Subject: Double-sided lapping and polishing machine

We sell finishing equipment to shops that make wafers and seal rings. Most of them lap one face, turn the work over and lap the other, which costs time and parallelism. We would like a floor-standing machine that laps or polishes both faces in one run. We expect to sell 60 a year, and need a factory cost near 25,000 euros.

A load is at least 40 silicon wafers to SEMI M1, 50.8 mm across and 0.28 mm thick, or single parts up to 150 mm across. Wafers should come out parallel within 3 µm. Both faces must be cut at the same speed within 5%. At full speed we need at least 0.7 m/s in the middle of the working track, adjustable down to a fifth of that. The force on the whole load must be adjustable from 250 to 1,300 N.

Our customers use alumina slurry in lapping oil, recirculated, with a charge of 12 litres. If the drain chokes, that charge must not reach the bearings. The two lapping plates should allow 8 mm of wear in total before they are replaced.

Loading is by hand. The work should lie between 800 and 1,050 mm above the floor, with at least 150 mm of free height for the hands. Finished wafers must slide off the machine, because thin ones break when they are lifted out. If air or current fails, nothing may come down on the operator.

The machine must stand on 1.5 x 1.5 m, under a 2.6 m ceiling, and weigh no more than 1,700 kg dry. It will be set down by a truck with forks 50 mm thick. The shops have 380 V, three-phase, 50 Hz, on 16 A IEC 60309 connectors, and air at 0.5 to 0.7 MPa in 8 mm tube.

The designer's answer:

## From 40 wafers to the plate size

The wafers lie in thin toothed carriers, which roll between a sun gear and a ring gear while the plates turn against both faces. Five carriers of seven wafers hold only 35. One wafer with eight round it makes nine, and five such carriers hold 45.

At module 2, a carrier of 114 teeth measures 232 mm over its teeth. On an orbit of 200 mm radius, neighbours stand 2 x 200 x sin 36° = 235 mm apart, so they pass with 3 mm to spare. The outer wafers then sweep from radius 94.6 to 305.4 mm. That sets the plates: 610 mm outside, 190 mm bore, worn from edge to edge. The sun has 86 teeth and the ring 314, so the plates support a carrier to within 9 mm of both pitch circles.

For single parts, each machine comes with a second set of five carriers; the model shows only the wafers' set. Each has one pocket of 150.6 mm, 30 mm off its middle, and slurry holes in its wide side. A 150 mm part then sweeps from radius 95 to 305 mm; from a pocket in the middle it would leave 30 mm of the plates unworn at either edge. Between pocket and tooth roots, 111.5 - 30 - 75.3 = 6.2 mm of rim remain, against 5.8 mm beside the wafers.

## One motor for both faces

A 1,440 rpm motor drives through belts (100:120) and a 20:1 worm, which gives the lower plate 60 rpm. Spur gears on one countershaft drive the rest through nested shafts:

- sun, 52/108 of the lower plate's speed
- ring, 36/124
- upper plate, 30/90, reversed by an idler

The carriers orbit at (86 x 0.481 + 314 x 0.290)/400 = 0.331. The lower plate passes them at 0.669 and the upper at 0.665, a difference of 0.6% at their centres. For the outer wafers the carriers' spin adds to this; averaged over a turn, I estimate 3% at their middles and 5.3% at their outermost edge. At 60 rpm and 200 mm radius, a ratio of 0.669 is 0.84 m/s.

The head weighs about 1,340 N, and air at 0.03 MPa over the piston adds 150 N. With a friction of 0.3, 1,500 N at 0.2 m takes 90 N·m per face. I size the upper plate's drive for 100 N·m. Friction power on both faces is about 0.76 kW; the 3 kW motor leaves a reserve for starting plates that stick.

## Choices weighed

| Question | Chosen | Alternative | Why it loses |
|---|---|---|---|
| Drives | one motor, fixed gears | four geared motors | three more motors, reducers and inverters against the cost aim; the nested shafts stay |
| Upper plate's drive | from below, by a slotted drum | motor on the head | motor and cable rise with the head, and the air must carry their weight |
| Force on the work | air under the piston | loose weights | 250 to 1,300 N means handling 107 kg |
| Head support | gantry over the plates | one rear column | it must stand outside the basin, 366 mm from the spindle: 2,950 N x 0.37 m = 1.1 kN·m of bending in one post |
| Frame | welded tube and plate | cast base | a pattern 1.2 m square for 60 castings a year |

## A head that floats, presses and stays up

The upper plate hangs on a self-aligning roller bearing, so it settles on the work. A bronze bush with 0.25 mm radial play, up to 33 mm above the bearing's middle, stops its tilt at 0.4°.

The cylinder has an 80 mm bore and a 32 mm rod, which leaves 4,220 mm² under the piston. At 0.5 MPa it pulls 2,110 N, 1.6 times the head's weight. Lower pressures carry part of that weight: 0.27 MPa leaves 200 N on the work. A normally closed valve at the cylinder's port shuts the air in if air or current fails. For loading, the operator also hooks on a chain rated at 400 kg; the head weighs about 137 kg.

## Finding the drum from any position

The head comes down at any angle. The drum has six slots, in which a roller is free over 33° of each 60°. Four roller arms stand in two pairs, half a pitch (30°) apart. As 33 is more than 30, one pair always drops in; arms that land on a rib tip up against a spring. Two arms share 100 N·m at 65 mm radius, 770 N each.

## Letting the wafers out

The ring gear sinks 20 mm, which puts its teeth 12 mm below the plate's face, and the carriers slide out over it flat, as far as the splash guard. The basin's rim ends at 921 mm, 1 mm below the face of a lower plate worn by 5 mm; at 940 mm it would bar the way, 13 mm above a new plate's face. The guard's drip skirt hangs 14 mm down inside the rim, so that slurry runs off it into the basin. One screw jack is cheaper than three, but it pushes 255 mm off the axis. The ring and its lift weigh 1,300 N; with the friction that the tipping causes, I allow 2,300 N at the jack. That tips the sleeve with 590 N·m, and its two bushes, 115 mm between centres, take 5.1 kN each. I choose a 5,000 N jack.

## Keeping slurry off the bearings

Skirts on the turning parts overlap the fixed walls, so slurry falls into a basin whose floor slopes 4° to the drain. With the drain choked, the basin fills to its inner wall: 0.321 m² x 53 mm = 17 litres.

## Materials and processes at 60 a year

| Pieces | Material | Process and what it asks |
|---|---|---|
| Frame, deck, skins, gantry | mild steel S235 | sawn, laser-cut, bent, welded; the gantry's soles and cylinder pad are faced after welding |
| Lapping plates | ductile iron GJS-600 | cast, turned, grooved 5 mm deep, lapped |
| Housing, lift sleeve, ring hub, bowl, plate support, backing | cast iron GJL-300 | sand cast; draft and radii on faces left as cast, fits machined |
| Shafts, most drive gears | steel C45 | turned, hobbed, seats ground |
| Sun and ring gears | alloy steel 42CrMo4 | toothed, nitrided against slurry |
| Carriers | spring steel, 0.2 mm; for single parts, sheet of at least 0.4 mm, but thinner than the finished part | laser-cut |
| Basin, guard, tank, trough | stainless steel 304 | rolled, spun, bent or turned |
| Panels, drive guards, console case | steel DC01 | cut, bent, coated |

Motor, reducer, jack, cylinder, pump, bearings, seals, valves and switchgear are bought.

## Order of assembly

1. Weld the cabinet; fit feet, pillars, motor and tank.
2. Build housing, shafts, gears and reducer on their bed, on the bench. The bed passes the deck's 740 mm opening. The reducer's pulley reaches past it, so the unit is lowered in two steps, with a shift between them.
3. Fit guards, belts and switchgear.
4. Fit basin and table cover, then bowl, plate support, gears, drum and lower plate.
5. Lay in the carriers; set down head and splash guard.
6. Mount gantry and cylinder. The cylinder's flange shifts 3 mm each way, to centre the rod over the drum.
7. Add air, slurry hose, console, door and panels.

## Checked against the brief

| Target | Verdict |
|---|---|
| 40 wafers; parts to 150 mm | met: 45 wafers, or five parts to 150 mm in the second set of carriers |
| Parallel within 3 µm | to be tested |
| Equal speed, 0.7 m/s | speed met: 0.84 m/s; equality open: averaged over a turn, 0.6% apart at the carriers' centres and about 3% for the outer wafers, but 5.3% at their outermost edge, and their middles differ by up to 25% at moments; unless you confirm that the average over a wafer and a turn counts, the sun's and ring's gear ratios must change to slow the carriers' spin |
| A fifth of full speed | to be tested: the inverter allows it, torque at 12 rpm is unproven |
| 250 to 1,300 N | to be tested: 200 to 1,490 N by calculation, before the cylinder's friction |
| 12 litres with a choked drain | met: 17 litres; in normal running the pump recirculates the charge from a tank that takes over 15 litres below its hand holes |
| 8 mm of plate wear | met: two 5 mm grooves, and the head can sink 13 mm |
| Work height; hand room | met: 927 mm; at least 184 mm over the splash guard's rim, and more once a gate replaces it |
| Wafers slide off | missed: the carriers slide out over the ring, but must then be lifted over the guard or, with that off, over the open gap of 19 mm between ring and rim; a removable slide plate must bridge ring and rim, follow the lower plate's face as it wears, and keep the new gate from shutting while it lies there |
| Nothing comes down | missed: valve and chain provided, but the clamp on the piston rod is still missing; to be tested with it |
| Size | floor space met: 1,325 x 1,250 mm, with the console at its widest and the door shut; height open: 2,300 mm as drawn, but the rod clamp may add up to 300 mm of height, all that the ceiling leaves, so clamp and rod must be laid out shorter |
| 1,700 kg | open: 1,450 kg by estimate; the new guard and the clamp may add up to 250 kg, which leaves no margin; their mass must be worked out, and the frame or bed lightened if the sum comes too near |
| Forks 50 mm thick | met: 60 mm with the feet run out |
| 380 V, 16 A; air | met: 3.5 kW, 9 A a phase; at 0.5 MPa 2,110 N lift the head's 1,340 N |
| 25,000 euros | not costed; one motor, one jack and the welded frame serve it, but parts and hours must be priced before release |
| 60 a year | processes chosen for it |

Weak spots, all still open:

- The fixed gears cannot reverse the carriers' spin, so flatness depends on dressing the plates. If the wafers then miss 3 µm, the sun or the ring needs a motor of its own.
- A wafer carrier's rim is estimated to buckle at 67 N, against 45 N if one face runs dry; a trial at full force must confirm this, or the pockets must move inward. Beside the 150.6 mm pocket the rim stays thin over 2.6 times the length, and 0.2 mm sheet would buckle at about 10 N. Carriers for single parts therefore need at least 0.4 mm, which bears about 77 N, and parts must finish thicker than that.
- The splash guard lies loose, is open above and has no switch. A fixed guard too high to reach over must replace it, with a front gate down to the table that stays locked until all has stopped, and keeps plates, ring and head still while open; both must shed slurry into the basin.
- The chain protects only if the operator hooks it on. A spring-closed clamp on the piston rod must hold the head whenever that gate is open or air or current fails; its grip and the longer rod are to be worked out.

You will not find these three changes in the model below yet. No machine should be built until it has them all: guard and clamp protect your operators, and the slide plate saves thin wafers.

design.py (build123d, millimetres) builds the pieces and their assembly, and ends with product, the parts list, where each made piece names the folder of its shop programs. Its other words: bodies: what moves as one, the first standing still; joins: how the copies of a body hold; joints: a tree, each at 0 in the pose drawn; stops: copies that meet at the end of a range; couples: gears, screws, belts and cables; followers: pushed along until they touch; springs: their two ends; order: each copy with the way it comes from, and how far; show: about six seconds of the product at work; pushed: stays until it is moved on; carries: the load of its use; yearly: how many are made in a year; spec: the ratings, loads, sizes and flows of such a product; drives: what moves each axis; tools: tool points with their payload; harnesses: wires and cables with their ends, holds and runs, cut to length; fills: oil, gas, sand, potting or vacuum in a vessel, not drawn. Part 1 of 9:

FILE: design.py
"""Double-sided planetary lapping and polishing machine: 610 mm plates, five carriers, four nested shafts on one motor."""
from functools import cache
from math import acos, atan2, copysign, cos, degrees, dist, hypot, pi, radians, sin, sqrt, tan

from build123d import *


# Names that end in _Z are heights above the floor. The spindle stands on x = y = 0.

# ---- Fits and standard parts
SEAT, SLIP, RUN = 0.01, 0.02, 0.06  # a shaft is so much over a bearing's bore, under a keyed hub's, under a running bore
TIGHT = 0.02  # a bore is so much under the ring, bush or pin that is pressed into it
SNUG, FREE_FIT = 0.01, 0.01  # a ball bearing's outer ring is so much tight (M6); a ring that must slide has so much play (H6, g5)
EASY = 0.1  # a large spigot, or a guide, is so much under its bore
CUP_FIT, CONE_FIT = 0.04, 0.03  # interference of the spindle's bearings, P7 and n6; the lower cone, which its nut sets, has SEAT
IRON_FIT = 0.01  # a hole in cast iron is so much under its dowel
DOWEL_SLOT = 1  # the slot for the second of two dowels is so much longer than the dowel is thick
EDGE_BREAK = 0.3  # on the cut edges of sheet and plate that a hand meets; with edge=0 such a piece is as it leaves the laser
EDGE, LEAD_IN = 0.5, 1.5  # chamfers on turned edges, and where a seal or a large ring is led on
UNDERCUT_W, UNDERCUT_DEPTH = 2.5, 0.3  # DIN 509, at ground shoulders
DRAFT, CAST_R, RIB_FILLET = 2, 4, 3  # on faces that stay as cast
G14, G38 = 13.2, 16.7  # pipe threads G1/4 and G3/8
PITCH = {3: 0.5, 4: 0.7, 5: 0.8, 6: 1, 8: 1.25, 10: 1.5, 12: 1.75, 16: 2, 20: 2.5, 24: 2, 25: 1.5, 40: 1.5, 45: 1.5, 55: 2, 68: 1.5, 110: 2, 120: 2, G14: 1.337, G38: 1.337}
THREAD_L = {5: 14, 6: 15, 8: 19, 10: 20, 12: 24, 16: 35, 24: 38}  # of blind threads
CLEAR = {3: 3.4, 4: 4.5, 5: 5.5, 6: 6.6, 8: 9, 10: 11, 12: 13.5, 16: 17.5}
SINK = {4: (8, 4.5), 5: (10, 5.5), 6: (11, 6.5), 8: (15, 9), 10: (18, 11), 12: (20, 13)}  # counterbores
CAP_HEAD = {3: (5.5, 2.5), 4: (7, 3), 5: (8.5, 4), 6: (10, 5), 8: (13, 6), 10: (16, 8), 12: (18, 10), 16: (24, 14)}  # head, key
BUTTON_HEAD = {4: (7.6, 2.2, 2.5), 5: (9.5, 2.75, 3), 6: (10.5, 3.3, 4)}  # head, height, key
HEXAGON = {10: (16, 6.4), 12: (18, 7.5), 16: (24, 10)}  # flats, height
WASHER, HEAVY_WASHER, COPPER_WASHER = (10.5, 20, 2), (10.5, 25, 4), (10.2, 16, 1)  # ISO 7089, DIN 7349 and DIN 7603, for M10: bore, outside, thickness
CLINCH = {4: (5.4, 7.9, 2), 5: (6.4, 8.7, 2), 6: (8.7, 11, 4)}  # self-clinching nuts: hole, body, height
KEY = {28: (8, 7, 4), 32: (10, 8, 5), 42: (12, 8, 5), 45: (14, 9, 5.5), 58: (16, 10, 6), 75: (12, 8, 5), 110: (20, 12, 7.5)}  # DIN 6885: width, height, depth in the shaft
KEY_ROOM, KEY_R, KEY_EDGE = 0.3, 0.5, 0.6  # over a key, in the hub; the keyway's corners; the key's chamfer
LOCK_NUT = {40: (58, 9, 6, 2.5), 45: (65, 10, 6, 2.5), 55: (75, 11, 7, 3), 110: (145, 19, 12, 5), 120: (155, 20, 12, 5)}  # DIN 981: outside, height, slot's width and depth
TAB_WASHER = {40: (50, 62, 1.25), 45: (56, 69, 1.25), 55: (67, 81, 1.5), 110: (133, 154, 1.75), 120: (138, 164, 2)}  # DIN 5406: ring, over the tabs, thickness
TAB_SLOT = {40: (6, 3), 45: (6, 3), 55: (8, 3), 110: (12, 5), 120: (14, 5)}  # in the shaft: width, depth
FLATS, FLATS_W, POST_FLATS_H = {24: 21, 25: 22, 32: 27, 40: 36, 50: 46}, 16, 22  # spanner flats on a round
POST_STUD_L = 20  # of the M12 ends of posts and pins
SPINDLE_BEARING = (120, 180, 38)  # 32024: bore, outside, width
RING_BEARING = (240, 300, 28)  # 61848
SUN_BEARING = (60, 95, 18)  # 6012
CENTRE_BEARING = (30, 55, 13)  # 6006
COUNTER_BEARING = (45, 85, 19)  # 6209
IDLER_BEARING = (20, 42, 12)  # 6004
HUB_BEARING = (40, 80, 28)  # BS2-2208-2RS, the sealed 22208
LIFT_BUSH, GUIDE_BUSH = (210, 215, 60), (16, 20, 15)
HOUSING_SEAL, SUN_SEAL = (140, 170, 12), (75, 95, 10)  # DIN 3760
UP, DOWN, LEFT, RIGHT, FRONT, BACK = (0, 0, 1), (0, 0, -1), (-1, 0, 0), (1, 0, 0), (0, -1, 0), (0, 1, 0)
CUT = Mode.SUBTRACT


def polar(r, angle):
    return r * cos(radians(angle)), r * sin(radians(angle))


def circle_of(count, r, start=0):
    return [polar(r, start + 360 * k / count) for k in range(count)]


def corners(a, b, x=0, y=0):
    return [(x - a, y - b), (x + a, y - b), (x + a, y + b), (x - a, y + b)]


# ---- Cabinet
TABLE, TABLE_Z, COVER_T, COVER_LIP = 1200, 920, 1.5, 9
DECK, DECK_T = 1194, 20
DECK_TOP_Z = TABLE_Z - COVER_T
DECK_Z = DECK_TOP_Z - DECK_T
COVER_SCREWS = [(x, y) for y in (-543, 543) for x in (-552, -184, 184, 552)]
CABINET, CABINET_R, CABINET_Z, SKIN_T, SKIN_SEAM = 1184, 30, 30, 3, 510
WALL, CABINET_H = CABINET / 2, DECK_Z - CABINET_Z
TUBE, TUBE_WALL, TUBE_R, POST_AT = 60, 4, 8, 552  # frame
RAIL_AT = WALL - SKIN_T - TUBE / 2
INSIDE = RAIL_AT - TUBE / 2
BEARERS, TUBE_VENT = (-215, 215), 12
GUSSET, GUSSET_T, GUSSET_SNIPE, GUSSET_Z, FOOT_AT, FOOT_THREAD = 160, 20, 16, CABINET_Z, 485, 20  # levelling feet
FOOT_STEM = (17, 87)  # its thread; run out by 30, the feet let forks under the lower rails
FLOOR, FLOOR_T, FLOOR_NOTCH = 1100, 15, POST_AT - TUBE / 2 - 2
FLOOR_Z = CABINET_Z + TUBE + FLOOR_T
PANEL_T, PANEL_DEPTH, PANEL_SPACER = 1.5, 16, 14
PANEL, PANEL_Z, PANEL_OPENING, PANEL_SCREWS = (760, 544), 361, (690, 470), corners(364, 231, 0, 4)
SIDE_PANEL, SIDE_PANEL_Z, SIDE_PANELS, SIDE_OPENING, SIDE_SCREWS = (400, 750), 475, (-215, 215), (330, 690), corners(184, 338)
LOUVRE, LOUVRE_PITCH, LOUVRES = (75, 14, 6), 24.5, 19  # length, width, height
LOUVRE_ROWS = [6 + LOUVRE_PITCH * (k - (LOUVRES - 1) / 2) for k in range(LOUVRES)]
LOUVRE_COLUMNS, SIDE_COLUMNS = (-241, 241), (-90, 90)
PULL, PULL_HOLE, PULL_DOWN = (107, 42), (95, 32), 43
ISOLATOR_X, ISOLATOR_Z, CUP_D, CUP_BORE, CUP_FLANGE, CUP_PROUD, CUP_DEPTH, CUP_SHAFT = 466, 782, 108, 102, 156, 12, 36, 12
CUP_SCREWS, ISOLATOR_SCREWS, CUP_FLOOR, CUP_EARTH, ISOLATOR_L, ISOLATOR_BASE = circle_of(4, 69), corners(26, 26), 14, (0, -44), 59, 8  # behind the knob
RAIL_VENT = (DECK_Z - TUBE / 2 - ISOLATOR_Z - CUP_SCREWS[1][1], ISOLATOR_X)
DOOR, DOOR_Z, DOOR_OPENING, LOCK_Y, LOCK_HOLE = (740, 600), 420, (680, 540), -306, 19.2  # right side and back
HINGE_D, HINGE_LEAF, HINGES = 14, 40, (DOOR_Z - 200, DOOR_Z + 200)
SEAL_W, SEAL_H, SEAL_MARGIN = 15, 17, 6
TONGUE_REACH, TONGUE_W, TONGUE_LAND, TONGUE_T, TONGUE_RAMP = 42, 24, 10, 3, 4
HINGE_AT = (WALL + 12, DOOR[0] / 2 + HINGE_D / 2 + 10)
INLET, INLET_D, INLET_BACK, INLET_FLANGE, INLET_FLANGE_T, INLET_SCREWS = (450, 770), 50, 30, (75, 75, 7), 6, corners(30, 30)  # mains inlet in the back: x, z
SHROUD_ROOM, SHROUD_WALL, SHROUD_END, ISOLATOR_W = 70, 2.5, 8, 64  # shrouds cover the terminals of inlet and isolator, and carry their glands
INLET_GLAND, BOND_GLAND, ISOLATOR_GLANDS = (0, 8), (0, -17), [(0, 16), (0, -16)]
INLET_STUD_AT, CUP_STUD_X = (400, 750), 330  # earth studs in the right skin (y, z) and in the front skin

# ---- Drive
DRIVE_MODULE, BACKLASH, GEAR_W = 3, 0.2, 30
FLANK_DEPTH = 1.07  # modules under the pitch circle, where a hobbed flank runs into the root
PLATE_TEETH, SUN_TEETH, RING_TEETH, UPPER_TEETH, IDLER_TEETH = (80, 80), (52, 108), (36, 124), (30, 90), 40  # pinion, wheel
COUNTER_Y = DRIVE_MODULE * sum(PLATE_TEETH) / 2
IDLER_TO_PINION, IDLER_TO_WHEEL = (DRIVE_MODULE * (z + IDLER_TEETH) / 2 for z in UPPER_TEETH)
IDLER_Y = (IDLER_TO_WHEEL ** 2 - IDLER_TO_PINION ** 2 + COUNTER_Y ** 2) / (2 * COUNTER_Y)
IDLER_AT, COUNTER_AT = (sqrt(IDLER_TO_WHEEL ** 2 - IDLER_Y ** 2), IDLER_Y), (0, COUNTER_Y)
GEAR_PLATE_Z, GEAR_PLATE_T, BED_Z, BED_T = 270, 20, 500, 25
GEAR_PLATE_TOP_Z, BED_TOP_Z = GEAR_PLATE_Z + GEAR_PLATE_T, BED_Z + BED_T
PILLARS, PILLAR_D, PILLAR_STUD_L, BED_EYES = corners(215, 195, 0, 45), 50, 35, [(-215, 30), (215, 30)]
BED_SIDE = [(90, -320, 20), (250, -180, 20), (250, 262, 20), (110, 320, 20)]  # right halves of the two outlines
GEAR_PLATE_SIDE, CLAMP_HOLES = [(158, -190, 20), (205, 150, 20), (60, 335, 40)], corners(120, 150, 0, 50)
HANGERS, HANGER_D, HANGER_SPIGOT, HANGER_SPIGOT_H = [(-135, -145), (135, -145), (175, 130), (-175, 130)], 40, 22, 5
UPPER_TRAIN_Z, SUN_TRAIN_Z, PLATE_TRAIN_Z, PLATE_TRAIN_W, RING_TRAIN_Z = 305, 365, 434, 40, 615
PLATE_TRAIN_TOP_Z = PLATE_TRAIN_Z + PLATE_TRAIN_W
RING_LIFT = (-20, 5)
RING_PINION_Z, COUNTER_TOP_Z = RING_TRAIN_Z + RING_LIFT[0] - 2, RING_TRAIN_Z + GEAR_W + RING_LIFT[1] + 2
COUNTER_Z, COUNTER_END, COUNTER_D, COUNTER_COLLAR, PINION_HUB = 178, 42, 45, 54, 70
COUNTER_KEYS = ([(COUNTER_END, 70, z) for z in (COUNTER_Z + 39, COUNTER_TOP_Z - 50)]
                + [(COUNTER_D, 45, z) for z in (UPPER_TRAIN_Z + 30, SUN_TRAIN_Z + 25, PLATE_TRAIN_Z + 14)])  # shaft, length, height
GEAR_HUB_R, RING_PINION_HUB, RING_PINION_NECK = 2, 66, 8
SUN_WHEEL_HUB, UPPER_WHEEL_HUB = (90, 70), (60, 46)  # and the step toward the bearing
CENTRE_LAND, COUNTER_LAND, IDLER_LAND = 37, 56, 26  # across what bears on an inner ring
COUNT_R, COUNT_GAP, COUNT_HOLE, COUNT_L = 82, 1, 12.5, 50  # the counting switch looks up at the six holes in the upper plate's wheel
COUNT_AT = (0, -COUNT_R)
PLATE_PINION_HOLES, SUN_WHEEL_HOLES, UPPER_WHEEL_HOLES = ((d, circle_of(6, r, 30)) for d, r in ((40, 72), (60, 100), (50, COUNT_R)))
RETAINER_SCREWS, COUNTER_CAP_SCREWS = circle_of(3, 36, 90), circle_of(4, 53, 45)
RETAINER_T, FOOT_RETAINER, COUNTER_RETAINER = 5, (48, 90), (76, 124)  # bore, which is also that of the shoulder under the bearing, and outside
END_WASHER_T, END_THREAD, STUD_WASHER_T, STUD_THREAD, IDLER_STUD, IDLER_TAIL, IDLER_COLLAR = 6, 22, 4, 18, 16, 23, 40
WEDGE_LOCK = (10.7, 16.6, 2)  # DIN 25201, for M10
HOUSING_D, HOUSING_FLANGE, HOUSING_FLANGE_T, HOUSING_TOP_Z, HOUSING_CAP_T = 210, 300, 20, 772, 15
HOUSING_SCREWS, HOUSING_CAP_SCREWS, HOUSING_BORE, CAP_SPIGOT_H, GREASE_CHANNEL = circle_of(8, 130, 22.5), circle_of(6, 97), 164, 3, (6, 1.5)
CAGE_ROOM = 174  # DIN 5418: stays free round the cage of a 32024, up to the back of its cone
GREASE_Z, GREASE_D, GREASE_RISER_R, GREASE_RING_T, NIPPLE_THREAD = BED_TOP_Z + HOUSING_FLANGE_T + 9, 5, 96, 0.5, 5.5
SLIDE_GREASE_ANGLE, SLIDE_GREASE_Z, SLIDE_GREASE_D = -135, 680, 4  # opens between the lift bushes over their whole travel
GREASE_WAYS = [(-45, HOUSING_BORE / 2 - 5), (-90, GREASE_RISER_R), (SLIDE_GREASE_ANGLE, GREASE_RISER_R)]  # to the lower bearing, the upper one and the slide: angle, radius at which the drilling ends
PLATE_SHAFT_Z, PLATE_SHAFT_BORE, SEAL_LAND, FLANGE_Z, FLANGE_TOP_Z, FLANGE_D = 410, 82, 25, 815, 845, 160
FLANGE_SCREWS, SUPPORT_EYES = circle_of(6, 66, 30), circle_of(3, 68)
PLATE_KEY, SUN_WHEEL_KEY, SUN_KEY = (110, 32, PLATE_TRAIN_Z + 22), (58, 36, SUN_TRAIN_Z + 24), (SUN_SEAL[0], 22, 916)
UPPER_KEY, DRUM_KEY = (32, 40, GEAR_PLATE_TOP_Z + 28), (28, 56, 1003)
SUN_SHAFT_Z, SUN_SHAFT_BORE, SUN_WHEEL_THREAD, SUN_THREAD, SUN_THREAD_Z, SUN_SHAFT_TOP_Z, SUN_TRAVEL = 350, 40, 55, 68, 930, 965, 5
SUN_LEAD, BEARING_FLOAT, SUN_SPACER = PITCH[SUN_THREAD], 2, (61, 70)
CENTRE_D, CENTRE_SHAFT_Z, CENTRE_SHOULDER_Z, CENTRE_TOP_Z = 36, GEAR_PLATE_TOP_Z - CENTRE_BEARING[2], 345, 1040
SLEEVE_Z, SLEEVE_TOP_Z, SLEEVE_FLANGE, SLEEVE_RING_T, LIFT_ARM_D, LIFT_ARM_T = 600, 775, 256, 6, 270, 15
LIFT_NOSE, LIFT_NOSE_R, LIFT_FLANK = 28, 15, 25  # round the jack's ram; where the flanks leave the ring, in degrees
RING_HUB_D, RING_HUB_BORE, RING_HUB_RIM, RING_HUB_FLANGE, RING_HUB_FLANGE_T = 324, 288, 332, 360, 12
UPPER_RING_BEARING_Z = SLEEVE_TOP_Z - RING_BEARING[2]
SLEEVE_SCREWS, RING_WHEEL_SCREWS, BOWL_SCREWS = circle_of(6, 114), circle_of(8, 172, 22.5), circle_of(8, 158)
JACK_AT, JACK_SCREWS, JACK_HOLE, GUIDE_AT, GUIDE_COLLAR = (0, -255), corners(45, 45), 25, (0, -214), 25
MESH_DROP, RING_SWITCH_GAP = 3, 1.5  # the ring switch sees the lift arm's nose until the ring is so far under its working height; 5 of tooth then still stand over the carriers
RING_SWITCH_H, SWITCH_PLATE, SWITCH_PLATE_T, SWITCH_PLATE_SCREWS = SLEEVE_Z - MESH_DROP - BED_Z, (44, 114), 4, [(x, BED_T / 2) for x in (-12, 12)]
BED_FRONT = BED_SIDE[0][1]
WORM_RATIO, WORM_X, WORM_Z, REDUCER_Z = 20, -110, FLOOR_Z + 72, FLOOR_Z + 6
REDUCER_FLANGE, REDUCER_SPIGOT, REDUCER_SCREWS, REDUCER_FACING = 160, 110, circle_of(6, 67.5), (164, 1)  # the gear plate is spot-faced for the flange
REDUCER_H = GEAR_PLATE_Z + REDUCER_FACING[1] - REDUCER_Z
WELL, WELL_Y, WELL_COVER, WELL_COVER_T = (356, 420, 20), 318, (360, 460, 8), 2  # the reducer drains through this opening in the floor, and sinks 100 into it to come off the countershaft
WELL_SCREWS = corners(150, 220, 0, WELL_Y)
MOTOR_RPM, MOTOR_X, MOTOR_Y, MOTOR_HEIGHT, MOTOR_FEET, MOTOR_NOSE = 1440, -388, 247, 100, corners(80, 70), 133  # IEC 100L
SLIDE, SLIDE_T, SLIDE_BOLTS, TENSIONERS = (220, 280), 12, corners(70, 122), (MOTOR_Y - 80, MOTOR_Y + 80)
SLACKEN, TAKE_UP = 20, 25  # the slide's travel: in, to lay the belts on, and out, as they bed in and wear
SLIDE_SLOT, TENSION_BLOCK, TENSION_H, TENSION_NUT = CLEAR[10] + SLACKEN + TAKE_UP, (20, 40, 25), 10, 5
TENSION_L = SLACKEN + TENSION_BLOCK[0] + TENSION_NUT + TAKE_UP
MOTOR_Z, TENSION_X = FLOOR_Z + SLIDE_T + MOTOR_HEIGHT, MOTOR_X + SLIDE[0] / 2 + SLACKEN + TENSION_BLOCK[0] / 2
MOTOR_PULLEY, WORM_PULLEY, PULLEY_Y, GROOVES = 100, 120, MOTOR_Y + MOTOR_NOSE, (10, 25)  # SPA section
PULLEY_BORE, PULLEY_W, PULLEY_HUB, PULLEY_L, PULLEY_SCREW_H, VEE_RISE, VEE_DEPTH = 28, 35, 56, 55, 44, 2.75, 13.8
PULLEY_KEY, PULLEY_SCREW_L = (PULLEY_BORE, 45, 28), 10
DRIVE_GUARD_T, DRIVE_GUARD_FOOT, DRIVE_GUARD_GAP = 1.5, 26, 3
BELT_GUARD_X, BELT_GUARD_Y, BELT_GUARD_H, BELT_GUARD_SILL, BELT_GUARD_APRON = (-515, -25), (374, 450), 180, 32, -260  # the sill clears the slide and its bolts
BELT_GUARD_SCREWS = [(x, BELT_GUARD_Y[1] + DRIVE_GUARD_FOOT / 2) for x in (-330, -215)]
BELT_GUARD_FOOT_X = -195  # the foot ends beside the well's cover
SHAFT_SLOTS = [(MOTOR_X, MOTOR_Z, 90, 2 * TAKE_UP), (WORM_X, WORM_Z, 35, 0)]  # x, z, what passes, how far it slides
GEAR_GUARD_X, GEAR_GUARD_Y, GEAR_LID_Y = BED_SIDE[1][0], (-192, -40, 368), 256  # its front, the seam between its halves, its back
GEAR_GUARD_SCREWS = [(-20, BED_T / 2), (-110, BED_T / 2)]  # of the back half and the front half
PINION_GUARD_X, PINION_GUARD_Y, PINION_GUARD_H = 90, (176, 308), 150
PINION_GUARD_SCREWS = [(side * (PINION_GUARD_X + DRIVE_GUARD_FOOT / 2), 280) for side in (-1, 1)]
PIPE_D, PIPE_GAP, LONG_PIPE, SHORT_PIPE = 12, 2, 84, 16  # a pipe through the guards lays grease on the teeth of each pinion
PIPES = [(z + width / 2, COUNTER_Y + DRIVE_MODULE * (pair[0] / 2 + 1) + PIPE_GAP, length) for z, width, pair, length in (
    (UPPER_TRAIN_Z, GEAR_W, UPPER_TEETH, LONG_PIPE), (SUN_TRAIN_Z, GEAR_W, SUN_TEETH, LONG_PIPE),
    (PLATE_TRAIN_Z, PLATE_TRAIN_W, PLATE_TEETH, SHORT_PIPE), (RING_TRAIN_Z, GEAR_W, RING_TEETH, SHORT_PIPE))]  # z, y of its mouth, length

# ---- Plates and planetary set
PLATE_D, PLATE_BORE, PLATE_T, WORK_Z = 610, 190, 30, 927  # bore and thickness
GROOVE_W, GROOVE_DEPTH, GROOVE_PITCH = 2, 5, 40
GROOVE_COUNT = int(PLATE_D / GROOVE_PITCH) - 1
PLATE_SCREWS, PLATE_THREAD = circle_of(8, 280, 0) + circle_of(4, 155, 0), 15
PLATE_DOWELS, RING_DOWELS, RING_DOWEL, DOWEL_L = circle_of(2, 220), circle_of(2, 336, 90), 6, 20
DRIVE_PINS, DRIVE_PIN, DRIVE_PIN_L, DRIVE_PIN_PROUD, DRIVE_HOLE = circle_of(3, 280), 12, 30, 12, 12.5  # under the lower plate
LAP_MODULE, SUN, CARRIER, RING, CARRIERS = 2, 86, 114, 314, 5  # the plates hold the thin carriers to within 9 of both pitch circles
ORBIT_R = LAP_MODULE * (SUN + CARRIER) / 2
WAFER_D, WAFER_T, WAFER_FLAT, POCKET_D, CARRIER_T = 50.8, 0.28, 15.9, 51.4, 0.2  # SEMI M1 wafer, 50.8 mm
POCKETS = [(0, 0)] + circle_of(8, 80)  # the outer wafers sweep the plates from edge to edge; the second set of carriers, with a single pocket for work to 150 across, isn't modelled
CARRIER_HOLE, CARRIER_HOLES = 12, circle_of(8, 42, 22.5)
TEETH_Z, TEETH_H, RING_D, RING_SCREWS = WORK_Z - 12, 20, 690, circle_of(12, 336, 15)
SUPPORT_D, DISH_D, SUPPORT_Z, DISH_Z, SUPPORT_TOP_Z = 590, 234, 872, 880, WORK_Z - PLATE_T
SUPPORT_WEB, SUPPORT_BAY, SUPPORT_RIBS, DRAINS, DRAIN_BORE = 16, (172, 262), 12, circle_of(6, 109), 14  # the web thins between two radii
SUPPORT_BORE, SUPPORT_NECK, SUPPORT_HUB, SUPPORT_SKIRT, SKIRT_T = 84, 108, 170, 200, 5
BOWL_Z, BOWL_T, BOWL_FALL, BOWL_RIM, BOWL_SKIRT, BOWL_SKIRT_H, BOWL_LIP_H = 811, 14, 12, 17, 360, 36, 47
BOWL_SPIGOT, BOWL_RIBS, RIB_T, WINDOW_D, WINDOW_R = 302, 8, 12, 90, 270
KEEPER_SCREWS, KEEPER_D, KEEPER_T, SUN_SKIRT, SUN_SKIRT_H, SUN_HUB_H = circle_of(4, 57, 45), 130, 9, (116, 128), 27, 12
KEEPER_FLOOR = 5  # under the screws' heads, which are sunk below the sweep of the sun nut's tommy bar
SUN_NUT_D, SUN_NUT_H, SUN_COLLAR, SUN_COLLAR_T, SUN_SCREW_H, STOP_RING_D, STOP_RING_T, STOP_SCREW_H = 86, 17, 96, 5, 13, 84, 8, 4
STOP_RING_Z, SPANNER_PIN = TEETH_Z + TEETH_H + SUN_NUT_H + SUN_TRAVEL, 4.2
BASIN_R, BASIN_INNER_R, BASIN_T, BASIN_Z, BASIN_FALL = 366, 172, 2, 732, 4  # the floor's height at the spindle, and its slope to the drain in degrees
BASIN_WALL_Z, BASIN_WALL_H, BASIN_INNER_Z, BASIN_INNER_H = 702, 219, 715, 72  # with its drain choked it holds 17 litres, more than the tank's charge; its rim lies below a worn plate's face
DRAIN_R, DRAIN_ANGLE, DRAIN_D, DRAIN_L, DRAIN_HOSE_L = 340, 200, 38, 60, 260  # the hose ends over the strainer, so that this and the tank come out
DRAIN_AT, DRAIN_Z = polar(DRAIN_R, DRAIN_ANGLE), BASIN_Z - DRAIN_R * tan(radians(BASIN_FALL))
CLEAN_OUTS, CLEAN_OUT_D, CLEAN_OUT_L = circle_of(4, 280, 45 - DRAIN_ANGLE), 114.3, 35  # hand holes in the basin's floor, over the corners of the bed
CLEAN_CAP_T, CLEAN_CAP_GRIP = 4, 26
GUARD_R, GUARD_FOOT_R, GUARD_STEP, GUARD_H, GUARD_T, GUARD_LIP_R = 350, 369, 32, 64, 1.5, 342
GUARD_RISE, DRIP_R, DRIP_H = 8, 359, 44  # of the guard's step; from under it a drip skirt hangs inside the basin's rim
GUARD_SLOPE = GUARD_RISE / (GUARD_FOOT_R - GUARD_R)
DRIP_Z = TABLE_Z + GUARD_STEP - GUARD_RISE / 2 + GUARD_SLOPE * (GUARD_FOOT_R - DRIP_R) - GUARD_T * hypot(1, GUARD_SLOPE) - DRIP_H
DRUM_D, DRUM_Z, DRUM_TOP_Z, DRUM_RECESS = 140, 969, 1058, 50  # the head can sink 13 as the plates wear
SLOTS, SLOT_PLAY = 6, 33  # degrees that a roller is free in its slot: over half the pitch, so that one pair of arms drops in wherever the head lands
SLOT_R, SLOT_HALF, SLOT_FILLET, RIB_POINT, RIB_FLARE = 55, 21, 1, 14, 4

# ---- Head
HEAD_Z = WORK_Z + WAFER_T
BACKING_T, BOSS_H, BOSS_D, BACKING_BORE = 20, 22, 276, 156
BACKING_Z = HEAD_Z + PLATE_T
BACKING_TOP_Z = BACKING_Z + BACKING_T
BOSS_Z = BACKING_TOP_Z + BOSS_H
HEAD_POSTS, HEAD_POST_D, HEAD_POST_H = circle_of(4, 122, 52.5), 24, 72
DISC_D, DISC_T, DISC_BORE = 300, 20, 60
DISC_TOP_Z = BOSS_Z + HEAD_POST_H + DISC_T
TROUGH_R, TROUGH_INNER_R, TROUGH_H, TROUGH_INNER_H, TROUGH_WALL, TROUGH_FOOT, OUTLET_R, TROUGH_SCREWS = 172, 126, 38, 32, 4, 18, 159, circle_of(4, 117, 7.5)
FEEDS = {"Long": (272, 17), "Short": (175, 36), "Middle": (225, 52)}  # radius and angle of each feed hole in one quarter; each opens into a groove
FEED_HOLES = [p for r, angle in FEEDS.values() for p in circle_of(4, r, angle)]
OUTLETS = [p for r, angle in FEEDS.values() for p in circle_of(4, OUTLET_R, angle)]
DROP_D, DROP_BORE, BARB_HEX, BARB_L, BARB_GRIP = 10, 7, 5, 10, 1.04
DROP_BENDS = (50, 45), (22, 16)  # from the backing and from the trough's barb: distance to the corner, radius
HUB_D, HUB_H, HUB_FLANGE, HUB_FLANGE_T, HUB_CAP_T = 120, 108, 200, 22, 21
HUB_WAIST, HUB_WAIST_H, HUB_ROOM = 108, (62, 68), 70
CAP_BUSH, CAP_BUSH_FIT, CAP_RECESS = (50.5, 58, 15), 0.06, 4
HUB_BOLTS, HUB_CAP_SCREWS, EYE_AT = circle_of(3, 78, -45), circle_of(6, 50), polar(86, -132)  # the eye clears the hub as it is screwed in
HUB_TOP_Z = DISC_TOP_Z + HUB_H
STEM_D, STEM_H, STEM_TAIL, STEM_FLATS_H, ROD_D, ROD_THREAD, LIFT = 50, 62, 13, 46, 32, 24, 250
ROD_END, ROD_FLATS_H, PISTON_H = (-32, 20), 34, 36
STEM_TOP_Z = HUB_TOP_Z + STEM_H
VALVE_AT, VALVE_ARM_T, VALVE_STEM, VALVE_H = (-100, -108), 6, 26, 78
VALVE_ARM_EYES, VALVE_HOLE = (46, 32, 38), 17  # round the piston rod, the valve and the guide rod
GUIDE_ROD_AT, GUIDE_ROD_D, GUIDE_ROD_L = (22, 84), 20, 305  # keeps rod, stem and valve from turning; behind the piston rod
ROD_GUIDE, ROD_GUIDE_T, ROD_GUIDE_Z, ROD_GUIDE_SLOT = (64, 42), 20, 1530, (27, GUIDE_ROD_D + 0.4)  # behind the beam
ROD_GUIDE_SCREWS = [(x, ROD_GUIDE_T / 2) for x in (-21, 21)]
VALVE_Z = STEM_TOP_Z + VALVE_ARM_T
HOSE_D, HOSE_BORE, VALVE_BORE, FEED_BORE = 18, 13, 6, 7
HOSE_TAIL, TAIL_BARBS, TAIL_CREST, BAND_W, BAND_T = 24, 3, 14, 9, 0.7  # barbed tails for 13 hose, and the band of their clips
LOCK_R, LOCK_H, LOCK_REACH, LOCK_BAR, ROLLER_D, ROLLER_W = 102, 20, 42, 12, 16, 12  # pivot's radius and height, and its reach to the roller's end
ROLLER_STUD, ROLLER_STUD_L, ROLLER_SHANK_L = 6, 16, 8  # KR16: a plain shank for an H7 seat, then M6
LOCK_LUG, LOCK_ANCHOR, LOCK_SCREWS = (9.5, -8.5), (34, -8.5), [(0, -17), (0, 17)]  # the spring's ends, from the pivot
LOCK_PIN, LOCK_EYE, LOCK_FORK, LOCK_GAP, LOCK_LEDGE, LOCK_POST, LOCK_BASE_T = 6, 2, (16, 23), LOCK_BAR + 0.4, (-20, -15), (5, 2.5), 5
LOCK_HEEL_R, LOCK_LUG_EYE, LOCK_BACK = 5, (LOCK_LUG[0] - LOCK_POST[0] / 2, LOCK_LUG[1]), LOCK_ANCHOR[0] + LOCK_POST[0]
LOCK_BASE = [(-20, -12, 2), (-8, -23, 2), (8, -23, 2), (LOCK_BACK, -8, 2), (LOCK_BACK, 8, 2), (8, 23, 2), (-8, 23, 2), (-20, 12, 2)]
LOCK_SPRING_D, LOCK_WIRE, LOCK_COILS, LOCK_SPRING_FREE = 5, 0.6, 25, 23  # free length inside its loops, which close round lug and post
LOCKS, LOCK_SWING = (0, 180, 90, 270), 60  # two pairs, half a slot pitch out of step; an arm that lands on a rib tips up by 52 degrees

# ---- Gantry and cylinder
GANTRY_W, GANTRY_D, GANTRY_TOP_Z, GANTRY_BOX, GANTRY_T = 1130, 130, 1597, 76, 6
HAUNCH_X, HAUNCH_Z, HAUNCH_R = 200, 1262, 8
POST_X = (GANTRY_W - GANTRY_BOX) / 2
FOOT, FOOT_T, FOOT_BOLTS, FOOT_DOWELS, DOWEL = (102, 196), 15, corners(24, 82), [(0, -82), (0, 82)], 8
FOOT_GAP, FOOT_BEAD = 1, 3  # between each foot and the table cover
GANTRY_Z = DECK_TOP_Z + FOOT_T
GANTRY_H = GANTRY_TOP_Z - GANTRY_Z
WAY_X, WAY = 512, (28, 70)  # hoses and cables rise inside the posts
PAD, PAD_T, ROD_HOLE = (200, GANTRY_D), 12, 46
SOFFIT_HOLE = 52  # the rod's nut rises into it wherever the cylinder is set
MOUNT, MOUNT_T, MOUNT_BORE, MOUNT_SCREWS = (176, 124, 4), 20, 45, corners(68, 42)
MOUNT_HOLE, MOUNT_RECESS, MOUNT_FLOOR = 16, 32, 6  # the flange shifts 3 each way, and is tightened once the rod clocks true to the drum
CYLINDER_Z = GANTRY_TOP_Z + PAD_T + MOUNT_T
CYLINDER_BORE, CYLINDER_L, CYLINDER_CAP, CYLINDER_CAP_H, TIE_RODS, PORTS = 80, 480, 95, 45, corners(35, 35), (20, 454)
HOOD_LEFT, HOOD_RIGHT, HOOD_FRONT, HOOD_BACK, HOOD_H, HOOD_T, HOOD_FLOOR_T, HOOD_SCREWS = -43, 83, -130, 50, 517, 1.5, 3, [(65, -20), (65, 20)]
SENSOR, SENSOR_HEAD, SENSOR_TOP_Z, SENSOR_SCREWS = 36, 48, 2300, [(x, z) for z in PORTS for x in (-26, 26)]
SENSOR_Y, SENSOR_LEAD = -(CYLINDER_CAP + SENSOR) / 2 - 2, 14
HOSE_EXIT, CABLE_ENTRY, BACK_ENTRIES, GROMMET_HOLE = (-492, -5), (505, -20), [(-470, 1400), (-330, 1545)], 12
OVAL_GROMMET, OVAL_WALL, OVAL_LIP, OVAL_FLANGE = (50, 24), 2, 3, 5  # its opening, and how far the rest stands out from that
HOSE_LUG_X, HOSE_LUG_W, HOSE_LUG_H, CLIP_REACH, CLIP_T = -428, 16, 30, 18, 1.5  # behind the air hoses
PEG_Z, PEG_L, PEG_BODY, PEG_SPIGOT, PEG_SOCKET = 1560, 33, 22, 16, 10
PEG_D, PEG_SHOULDER, PEG_THREAD, PEG_HEAD = 8, 20, 11, (13, 5.5)  # ISO 7379 shoulder screw, on which the chain hangs
PEG_OUT = PEG_L + (PEG_SHOULDER - PEG_SOCKET) / 2
LINKS, LINK_PITCH, LINK_W, LINK_WIRE, LINK_BEDDING = 8, 18.5, 20.4, 6, 0.2  # DIN 766
SHACKLE_W, SHACKLE_L = 12, 21  # inside; the chain is cut so short that the raised head sinks only 4 onto it

# ---- Air and slurry
AIR_UNIT_X, AIR_UNIT_Z, AIR_PITCH, AIR_OUT, AIR_BODY, AIR_UNIT_SCREWS = -450, 1545, 63, 33, 53, [(0, -34), (0, 34)]
BLOCK_X, BLOCK_Y, BLOCK, BLOCK_SCREWS = -257, -30, (122, 50, 44), [(0, -16), (0, 16)]
AIR_LINES, GAUGES, GAUGE_D, GAUGE_H = (13, 33), (-34, 30), 60, 23  # the lift and load lines' heights in the block, and their gauges along it
AIR_BORE, PORT_BORE, PORT_THREAD, GAUGE_BORE, REGULATOR_PORT = 8.5, 5, 9, 3, 7
REGULATORS, REGULATOR_SCREWS = [x - REGULATOR_PORT for x in GAUGES], [(-15, 0), (15, 0)]
REGULATOR_BASE, PROPORTIONAL_L = 22, 76  # behind the gauges
FITTING_L, TEE_L, TEE_BRANCH, BLOCKING_L = 16, 30, 20, 40  # to the mouths of a fitting, of the tee and its branch, and of the blocking valve's pilot
SOLENOID_X, SOLENOID_Z, SOLENOID_PORTS, EXHAUSTS, SOLENOID_SCREWS = -470, 1490, (-44, -22, 0), (-33, -11), [(-35, -8), (35, -8)]  # behind the gantry
TANK, TANK_AT, TANK_T, TANK_R, LID_T = (250, 290, 290), (-385, -215), 2, 30, 2.5
HAND_HOLE, HAND_HOLE_DOWN, LID_RIM = (100, 28), 38, 20
PUMP_AT, PUMP_HOLE, PUMP_SCREWS, PUMP_OUTLET = (-420, -275), 100, circle_of(4, 65, 45), (0, 75, 38)
PUMP_PLUG, COUPLING_HEX, COUPLING_SPIGOT, COUPLING_H = (-80, 0, 167), 6, (14, 24), 42  # lead and hose both come off the pump by hand, so that the tank comes out
STRAINER_D, STRAINER_RIM, STRAINER_H, STRAINER_T = 60, 68, 110, 0.8
LID_Z = FLOOR_Z + TANK[2] + LID_T

# ---- Console
CONSOLE_AT, CONSOLE_Z, CONSOLE_TURN, CONSOLE_TILT = (541, -196), 1153, -25, 18
FACE, CONSOLE_T, FASCIA_T, CONSOLE_LIP, CONSOLE_FRONT, CONSOLE_BACK = (328, 250), 2, 0.8, 26, -76, 46
CONSOLE_H = CONSOLE_LIP + FACE[1] * cos(radians(CONSOLE_TILT))
CONSOLE_BROW = CONSOLE_FRONT + FACE[1] * sin(radians(CONSOLE_TILT))
HATCH, HATCH_OPENING, HATCH_SCREWS, CONSOLE_GLAND = (310, 230), (276, 196), corners(147, 107), (-85, 8)  # hatch
SCREEN, SCREEN_HOLE, SCREEN_AT, GLASS = (206, 142), (192, 130), (-45, 38), (156, 88)
METER, METER_HOLE, METERS = (76, 42), (71, 37), [(110, 29 + 53.5 * k) for k in (1, 0, -1)]
BUTTON_D, BUTTONS = 12, [(-139 + 48 * k, v) for v in (-57, -93) for k in range(5)]
ARM_T, ARM_W, PIVOT_D, PIVOT_FLANGE, FRICTION_T, STOP_R, STOP_PIN, STOP_SLOT = 12, 60, 12, 8, 2, 22, 8, 8.2
ARM_R, PIVOT_FLANGE_D, PIVOT_TAIL, STOP_PIN_L = 24, 62, 20, 20
ARM_Z = CONSOLE_Z - PIVOT_FLANGE - FRICTION_T - ARM_T
CONDUIT_THREAD, CONDUIT_AT = 25, (-35, 1000)  # the elbow on the right post: y, z

# ---- Electrical box; places on its plate are (toward the back, up)
BOX, BOX_DEPTH, BOX_T = (720, 580), 210, 2
BOX_X = WALL - SKIN_T - BOX_DEPTH
CHASSIS, CHASSIS_T, CHASSIS_GAP, CHASSIS_BOSS, CHASSIS_SCREWS = (664, 520), 2.5, 12, 25, corners(320, 245)
CHASSIS_X = BOX_X + BOX_T + CHASSIS_GAP + CHASSIS_T
ROWS, ROW_U, ROW_L = (-155, 15, 165), -70, 400
DUCTS, DUCT_W, DUCT_H, DUCT_PITCH, DUCT_SLOT, SHORT_DUCT_L = (-238, -70, 100), 40, 60, 20, 12, 140  # one under each row; power rises on the left, control on the right
RISERS, RISER_V, RISER_L = [ROW_U + side * (ROW_L + DUCT_W) / 2 for side in (-1, 1)], (DUCTS[0] + DUCTS[2]) / 2, DUCTS[2] - DUCTS[0] + DUCT_W
SHORT_DUCT_U = RISERS[1] + (DUCT_W + SHORT_DUCT_L) / 2
DUCT_WALL, DUCT_BEAD, DUCT_BEAD_H = 1.5, 0.7, 2  # the cover snaps in under the bead
SCREWS_ALONG = {ROW_L: (-180, 0, 180), RISER_L: (-120, 120), SHORT_DUCT_L: (-50, 50)}
RAIL_SCREWS = ([(ROW_U + u, v) for v in ROWS + DUCTS for u in SCREWS_ALONG[ROW_L]] + [(u, RISER_V + v) for u in RISERS for v in SCREWS_ALONG[RISER_L]]
               + [(SHORT_DUCT_U + u, DUCTS[1]) for u in SCREWS_ALONG[SHORT_DUCT_L]])
THICK, MEDIUM, THIN, AIR_HOSE_D, PILOT_D = 10, 8, 5, 8, 6  # cables and hoses across
GLAND_THREAD = {THICK: 20, MEDIUM: 16, THIN: 12}
BUTTON_NETS = ["RAISE", "LOWER", "RAISE_RING", "LOWER_RING", "PUMP", "START", "JOG", "SLOW", "RESET", "STOP"]
LINES = {"Mains": (THICK, 6, ["T1", "T2", "T3", "PE"]), "Pump": (MEDIUM, 6, ["P1", "P2", "P3", "PE"]), "Jack": (MEDIUM, 8, ["RJ1", "RJ2", "RJ3", "PE", "JACK_UP", "JACK_DOWN", "RING_UP", "RING_DOWN"]),
         "Counting": (THIN, 4, ["+24V", "0V", "COUNT"]), "Transducer": (THIN, 4, ["+24V", "0V", "HEIGHT", "HEIGHT_0V"]),
         "Console": (THICK, 18, ["+24V", "0V", "RS485_A", "RS485_B", "STOP_FEED", *BUTTON_NETS, "PE"]),
         "Pressure": (THIN, 5, ["+24V", "0V", "PRESSURE_SET", "PRESSURE"]), "Valve": (THIN, 5, ["PILOT_ON", "0V", "LOAD_ON"]),
         "Ring": (THIN, 4, ["+24V", "0V", "IN_MESH"])}  # cable, terminals, nets
TERMINALS, TERMINAL_PITCH, STRIP_U, BOX_GLAND_X = [ways for d, ways, nets in LINES.values()], 6.2, -76, 420
BOX_GLANDS = [STRIP_U + TERMINAL_PITCH * (sum(TERMINALS[:k]) + (ways - sum(TERMINALS)) / 2) for k, ways in enumerate(TERMINALS)]
TIE_MOUNT, TIE_BRIDGE = 28, 6
SWITCHGEAR = {"Main breaker": ((54, 84, 76, 3), 1, [-240]), "Motor breaker": ((45, 90, 84, 3), 1, [-185, -135]), "Control breaker": ((36, 84, 76, 2), 1, [-85]),
              "PLC": ((150, 90, 82, 24), 1, [45]), "Earth block": ((54, 54, 48, 9), 0, [-235]), "Small contactor": ((45, 58, 62, 5), 0, [-180]),
              "Reversing contactor": ((90, 58, 62, 10), 0, [-105]), "Safety relay": ((35, 90, 100, 6), 0, [33]),
              "Main contactor": ((45, 78, 96, 5), 0, [-10]), "Power supply": ((54, 90, 100, 4), 0, [80]),
              "Terminal strip": ((TERMINAL_PITCH * sum(TERMINALS), 54, 48, sum(TERMINALS)), 2, [STRIP_U])}  # (width, height, depth, terminals a side), row, places along it
INVERTER, INVERTER_AT, INVERTER_SCREWS = (110, 160, 150), (250, 120), corners(48, 86)
MOTOR_GLAND_AT = (520, 382)  # in the box's back end, under the inverter: x, z
BOARD, BOARD_T, BOARD_AT, BOARD_SCREWS, BOARD_GAP = (120, 90, 2), 1.6, (245, -170), corners(55, 40) + [(0, 25)], 8
RELAYS = ["PILOT_ON", "LOAD_ON", "JACK_UP", "JACK_DOWN", "PUMP_ON", "DRIVE_ON"]  # what each switches
OUTPUTS = [f"Y{k}" for k in range(len(RELAYS))]
BOARD_PINS = {"J1": ["24V_IN", "0V", "+24V", "0V"], "J2": OUTPUTS, "J3": ["ENABLE", *RELAYS, "0V"]}
BOARD_TERMINALS = {"J1": -38, "J2": -10.5, "J3": 27}  # along its upper edge
EARTH_AT, BOX_STUD_AT, DOOR_STUD_AT = (245, -238), (555, 425), (250, 60)  # on the plate; on the box's back end (x, z); on the door
STUD_COLLAR, STUD_FLANGE, STUD_L, LUG_T, LUGS = 16, 5, 14, 0.8, (2, 1, 1, 1, 1)
FAN_X, FAN_Z, OUTLET_AT, VENT, GRILLE, GRILLE_BACK = 480, 260, (INVERTER_AT[0], 190), 124, 148, 10  # filtered air enters under the inverter, and leaves over it through the door
DOOR_SWITCH_AT, DOOR_SWITCH_SCREWS = (560, -200), [(0, -21), (0, 21)]


# ======== Sketches and features. Those that add or cut work on the open BuildPart.

def outline(points, plane=Plane.XY):
    """A polygon; a third number rounds that corner."""
    with BuildSketch() as sketch:
        Polygon(*[p[:2] for p in points], align=None)
        for p in points:
            if len(p) > 2 and p[2]:
                fillet(sketch.vertices().sort_by_distance((p[0], p[1], 0))[0], p[2])
    return plane * sketch.sketch


def oblong(w, h, r=0, x=0, y=0):
    return [(*p, r) for p in corners(w / 2, h / 2, x, y)]


def both_sides(half):
    """An outline from its half on +X."""
    return half + [(-p[0], *p[1:]) for p in half[::-1]]


def hexagon(flats):
    return circle_of(6, flats / sqrt(3))


def prism(points, start, end, plane=Plane.XY, mode=Mode.ADD):
    extrude(outline(points, plane.offset(start)), end - start, dir=plane.z_dir, mode=mode)


def block(xs, ys, zs, mode=Mode.ADD):
    with Locations((sum(xs) / 2, sum(ys) / 2, sum(zs) / 2)):
        Box(abs(xs[1] - xs[0]), abs(ys[1] - ys[0]), abs(zs[1] - zs[0]), mode=mode)


def rounds(d, start, end, places=((0, 0),), plane=Plane.XY, mode=Mode.ADD):
    with Locations(*[plane.location * Pos(*p, (start + end) / 2) for p in places]):
        Cylinder(d / 2, abs(end - start), mode=mode)


def holes(d, start, end, places=((0, 0),), plane=Plane.XY):
    rounds(d, start, end, places, plane, CUT)


def slots(length, width, start, end, places=((0, 0),), angle=0, plane=Plane.XY, mode=CUT):
    with BuildSketch() as sketch:
        with Locations(*places):
            SlotOverall(length, width, rotation=angle)
    extrude(plane.offset(start) * sketch.sketch, end - start, dir=plane.z_dir, mode=mode)


def dowel_slot(d):
    """Its length and width."""
    return d + DOWEL_SLOT, d + SLIP


def dowel_seats(d, start, end, places):
    """A reamed hole for the first dowel; for the second a slot that points at it, and takes up the error in their distance."""
    first, second = places
    holes(d, start, end, [first])
    slots(*dowel_slot(d), start, end, [second], degrees(atan2(first[1] - second[1], first[0] - second[0])))


def counterbored(size, face, far, places, plane=Plane.XY):
    d, depth = SINK[size]
    holes(CLEAR[size], face, far, places, plane)
    holes(d, face, face + copysign(depth, far - face), places, plane)


def drilled(steps, face, places=((0, 0),), plane=Plane.XY):
    """Blind holes from face, in steps of (diameter, as far as), that end in the drill's point."""
    starts, (last, floor) = [face] + [z for d, z in steps], steps[-1]
    wall = [(d / 2, z) for (d, end), start in zip(steps, starts) for z in (start, end)]
    with BuildPart() as tool:
        revolve(outline([(0, face), *wall, (0, floor + copysign(0.3 * last, floor - face))], Plane.XZ), Axis.Z)
    with Locations(*[plane.location * Pos(*p) for p in places]):
        add(tool.part, mode=CUT)


def core_hole(size):
    return round(size - PITCH[size], 1)


def tapped(size, face, end, places=((0, 0),), plane=Plane.XY):
    """Blind threads from face to end, with the core hole drilled two and a half pitches further."""
    drilled([(size, end), (core_hole(size), end + copysign(2.5 * PITCH[size], end - face))], face, places, plane)


def turned(profile, edge=EDGE, mode=Mode.ADD, leads=None):
    """Revolves (radius, height) points about Z, with the square outer corners chamfered; leads gives single points a chamfer of their own."""
    ring = [Vector(p[0], p[1]) for p in profile]
    hand = sum(a.cross(b).Z for a, b in zip(ring, ring[1:] + ring[:1]))
    points = []
    for k, p in enumerate(ring):
        come, go = p - ring[k - 1], ring[(k + 1) % len(ring)] - p
        room, lead = min(come.length, go.length), (leads or {}).get(profile[k])
        size = edge * (room > 2.5 * edge) if lead is None else room if room < 1.2 * lead else lead
        if size and p.X > 0 and len(profile[k]) == 2 and abs(come.dot(go)) < 1e-6 and come.cross(go).Z * hand > 0:
            points += [tuple(p - come.normalized() * size)[:2], tuple(p + go.normalized() * size)[:2]]
        else:
            points.append(profile[k])
    revolve(outline([p for k, p in enumerate(points) if dist(p[:2], points[k - 1][:2]) > 1e-6], Plane.XZ), Axis.Z, mode=mode)

def stepped(start, outside, bore=0, zero=0, edge=EDGE):
    """A turned body that rises from start in steps of (diameter, up to), outside and in its bore; zero is the height of its origin.
    Two more numbers on a step are the chamfers at its lower and upper end."""
    def side(steps):
        lows = [start] + [step[1] for step in steps]
        return [((d / 2, z - zero), lead) for (d, top, *leads), low in zip(steps, lows) for z, lead in zip((low, top), leads or (None, None))]
    points = side(outside) + side(bore if isinstance(bore, list) else [(bore, outside[-1][1])])[::-1]
    turned([p for p, lead in points], edge, leads=dict(points))


def stud(size, shoulder):
    """Steps: a thread that starts from below, and its relief (DIN 76) under the shoulder."""
    pitch = PITCH[size]
    return [(size, shoulder - 2 * pitch, 0.75 * pitch, EDGE), (round(size - 1.5 * pitch, 1), shoulder)]


def nut_thread(size, face):
    """Steps: the thread for a lock nut under face; its relief lies inside what the nut holds."""
    return stud(size, face + 2 * PITCH[size])


def journal(d, top, under=None):
    """Steps: a ground seat up to top; under a shoulder, it ends in an undercut."""
    return [(d, top - UNDERCUT_W, EDGE, 0), undercut(d, top)] if under else [(d, top, EDGE, EDGE)]


def undercut(d, top):
    return round(d) - 2 * UNDERCUT_DEPTH, top


def spanner_flats(d, z, width=FLATS_W):
    for side in (-1, 1):
        block((side * FLATS[d] / 2, side * d), (-d, d), (z - width / 2, z + width / 2), CUT)


def ribs(count, start, toe, root):
    """Cast ribs that hang from the line root to the line toe, each two (radius, height) points, with draft, a round edge and fillets."""
    with BuildPart() as rib:
        ends = [(r, low, high, RIB_T / 2 + (high - low) * tan(radians(DRAFT))) for (r, low), (_, high) in zip(toe, root)]
        loft([outline(both_sides([(RIB_T / 2, low, CAST_R), (half, high)]), Plane.YZ.offset(r)) for r, low, high, half in ends], ruled=True)
    with PolarLocations(0, count, start):
        add(rib.part)
    fillet(edges(Select.NEW), RIB_FILLET)


def folded(line, t, r=None):
    """The section of a sheet that lies to the left of a line of points, bent at each to the inside radius r."""
    r = r or t
    points = [Vector(*p) for p in line]
    ways = [(b - a).normalized() for a, b in zip(points, points[1:])]
    near, far = [], []
    for p, come, go in zip(points, ways[:1] + ways, ways + ways[-1:]):
        q = p + Vector(-come.Y - go.Y, come.X + go.X) * (t / (1 + come.dot(go)))
        bend = come.cross(go).Z
        radii = (0, 0) if abs(bend) < 1e-6 else (r + t, r) if bend > 0 else (r, r + t)
        near.append((p.X, p.Y, radii[0]))
        far.append((q.X, q.Y, radii[1]))
    return near + far[::-1]


def pan(size, depth, t, shut=False, edge=0):
    """A sheet with four folded rims: their edges on z = 0, broken by edge, its outer face at depth. shut: under a relief, the rims reach the corners, to be welded there."""
    for (w, h), plane in ((size, Plane.XZ), (size[::-1], Plane.YZ)):
        prism(folded([(w / 2, 0), (w / 2, depth), (-w / 2, depth), (-w / 2, 0)], t), 2 * t - h / 2, h / 2 - 2 * t, plane)
        for side in (-1, 1) * shut:
            prism(oblong(t, depth - 3 * t, 0, side * (w - t) / 2, (depth - 3 * t) / 2), t + 0.3 - h / 2, h / 2 - t - 0.3, plane)
    if edge:
        chamfer(edges().group_by(Axis.Z)[0], edge)


def break_edges(t, edge):
    """Chamfers the outline and the openings of a sheet of thickness t, on both its faces. Holes for screws and clinch nuts follow, and stay square."""
    across = edges().filter_by(GeomType.LINE).filter_by(lambda line: abs(line.length - t) < 1e-6)
    cut = faces().filter_by(lambda face: any(line in across for line in face.edges()))
    if edge:
        chamfer([line for line in cut.edges() if line not in across], edge)


def break_rim(edge):
    """Chamfers the outline of the top face only."""
    if edge:
        chamfer(faces().sort_by(Axis.Z)[-1].outer_wire().edges(), edge)


def teeth(module, count, inside=False):
    """An involute wheel of 20 degrees with a tooth on +X; inside: the opening of an internal gear, with a gap on +X. Each root is one arc through the clearance."""
    pitch, angle = module * count / 2, radians(20)
    base = pitch * cos(angle)
    low, high = pitch - module * (1 if inside else FLANK_DEPTH), pitch + module
    trough, crest = (low, high + module / 4) if inside else (pitch - 1.25 * module, high)
    thick = pi * module / 2 + (BACKLASH if inside else -BACKLASH) / 2

    def flank(r, k, side):
        lean = acos(min(base / r, 1))
        return polar(r, 360 * k / count + side * degrees(thick / (2 * pitch) + tan(angle) - angle - tan(lean) + lean))

    arcs = []
    for k in range(count):
        arcs += [[flank(r, k, side) for r in (low, pitch, high)] for side in (-1, 1)]
        arcs += [[flank(high, k, -1), polar(crest, 360 * k / count), flank(high, k, 1)], [flank(low, k, 1), polar(trough, 360 * (k + 0.5) / count), flank(low, k + 1, -1)]]
    return Face(Wire.combine([Edge.make_three_point_arc(*points) for points in arcs])[0])


def toothed(module, count, start, end, inside=False):
    extrude(Pos(0, 0, start) * teeth(module, count, inside), end - start, dir=UP, mode=CUT if inside else Mode.ADD)


def keyseat(d, length, z, zero=0):
    width, height, depth = KEY[d]
    slots(length, width, d / 2 - depth, d / 2 + 1, [(0, z - zero)], 90, Plane.YZ)


def keyway_top(d):
    width, height, depth = KEY[d]
    return d / 2 + height - depth + KEY_ROOM


def keyway_section(d, play=0):
    half, top = (KEY[d][0] + play) / 2, keyway_top(d)
    return [(0, -half), (top, -half, KEY_R), (top, half, KEY_R), (0, half)]


def keyway(d, start, end, play=0):
    prism(keyway_section(d, play), start, end, mode=CUT)


def hub_fillet(d, z):
    """Where a hub or recess of that diameter meets a face at that height."""
    fillet(edges().sort_by_distance((-d / 2, 0, z))[0], GEAR_HUB_R)
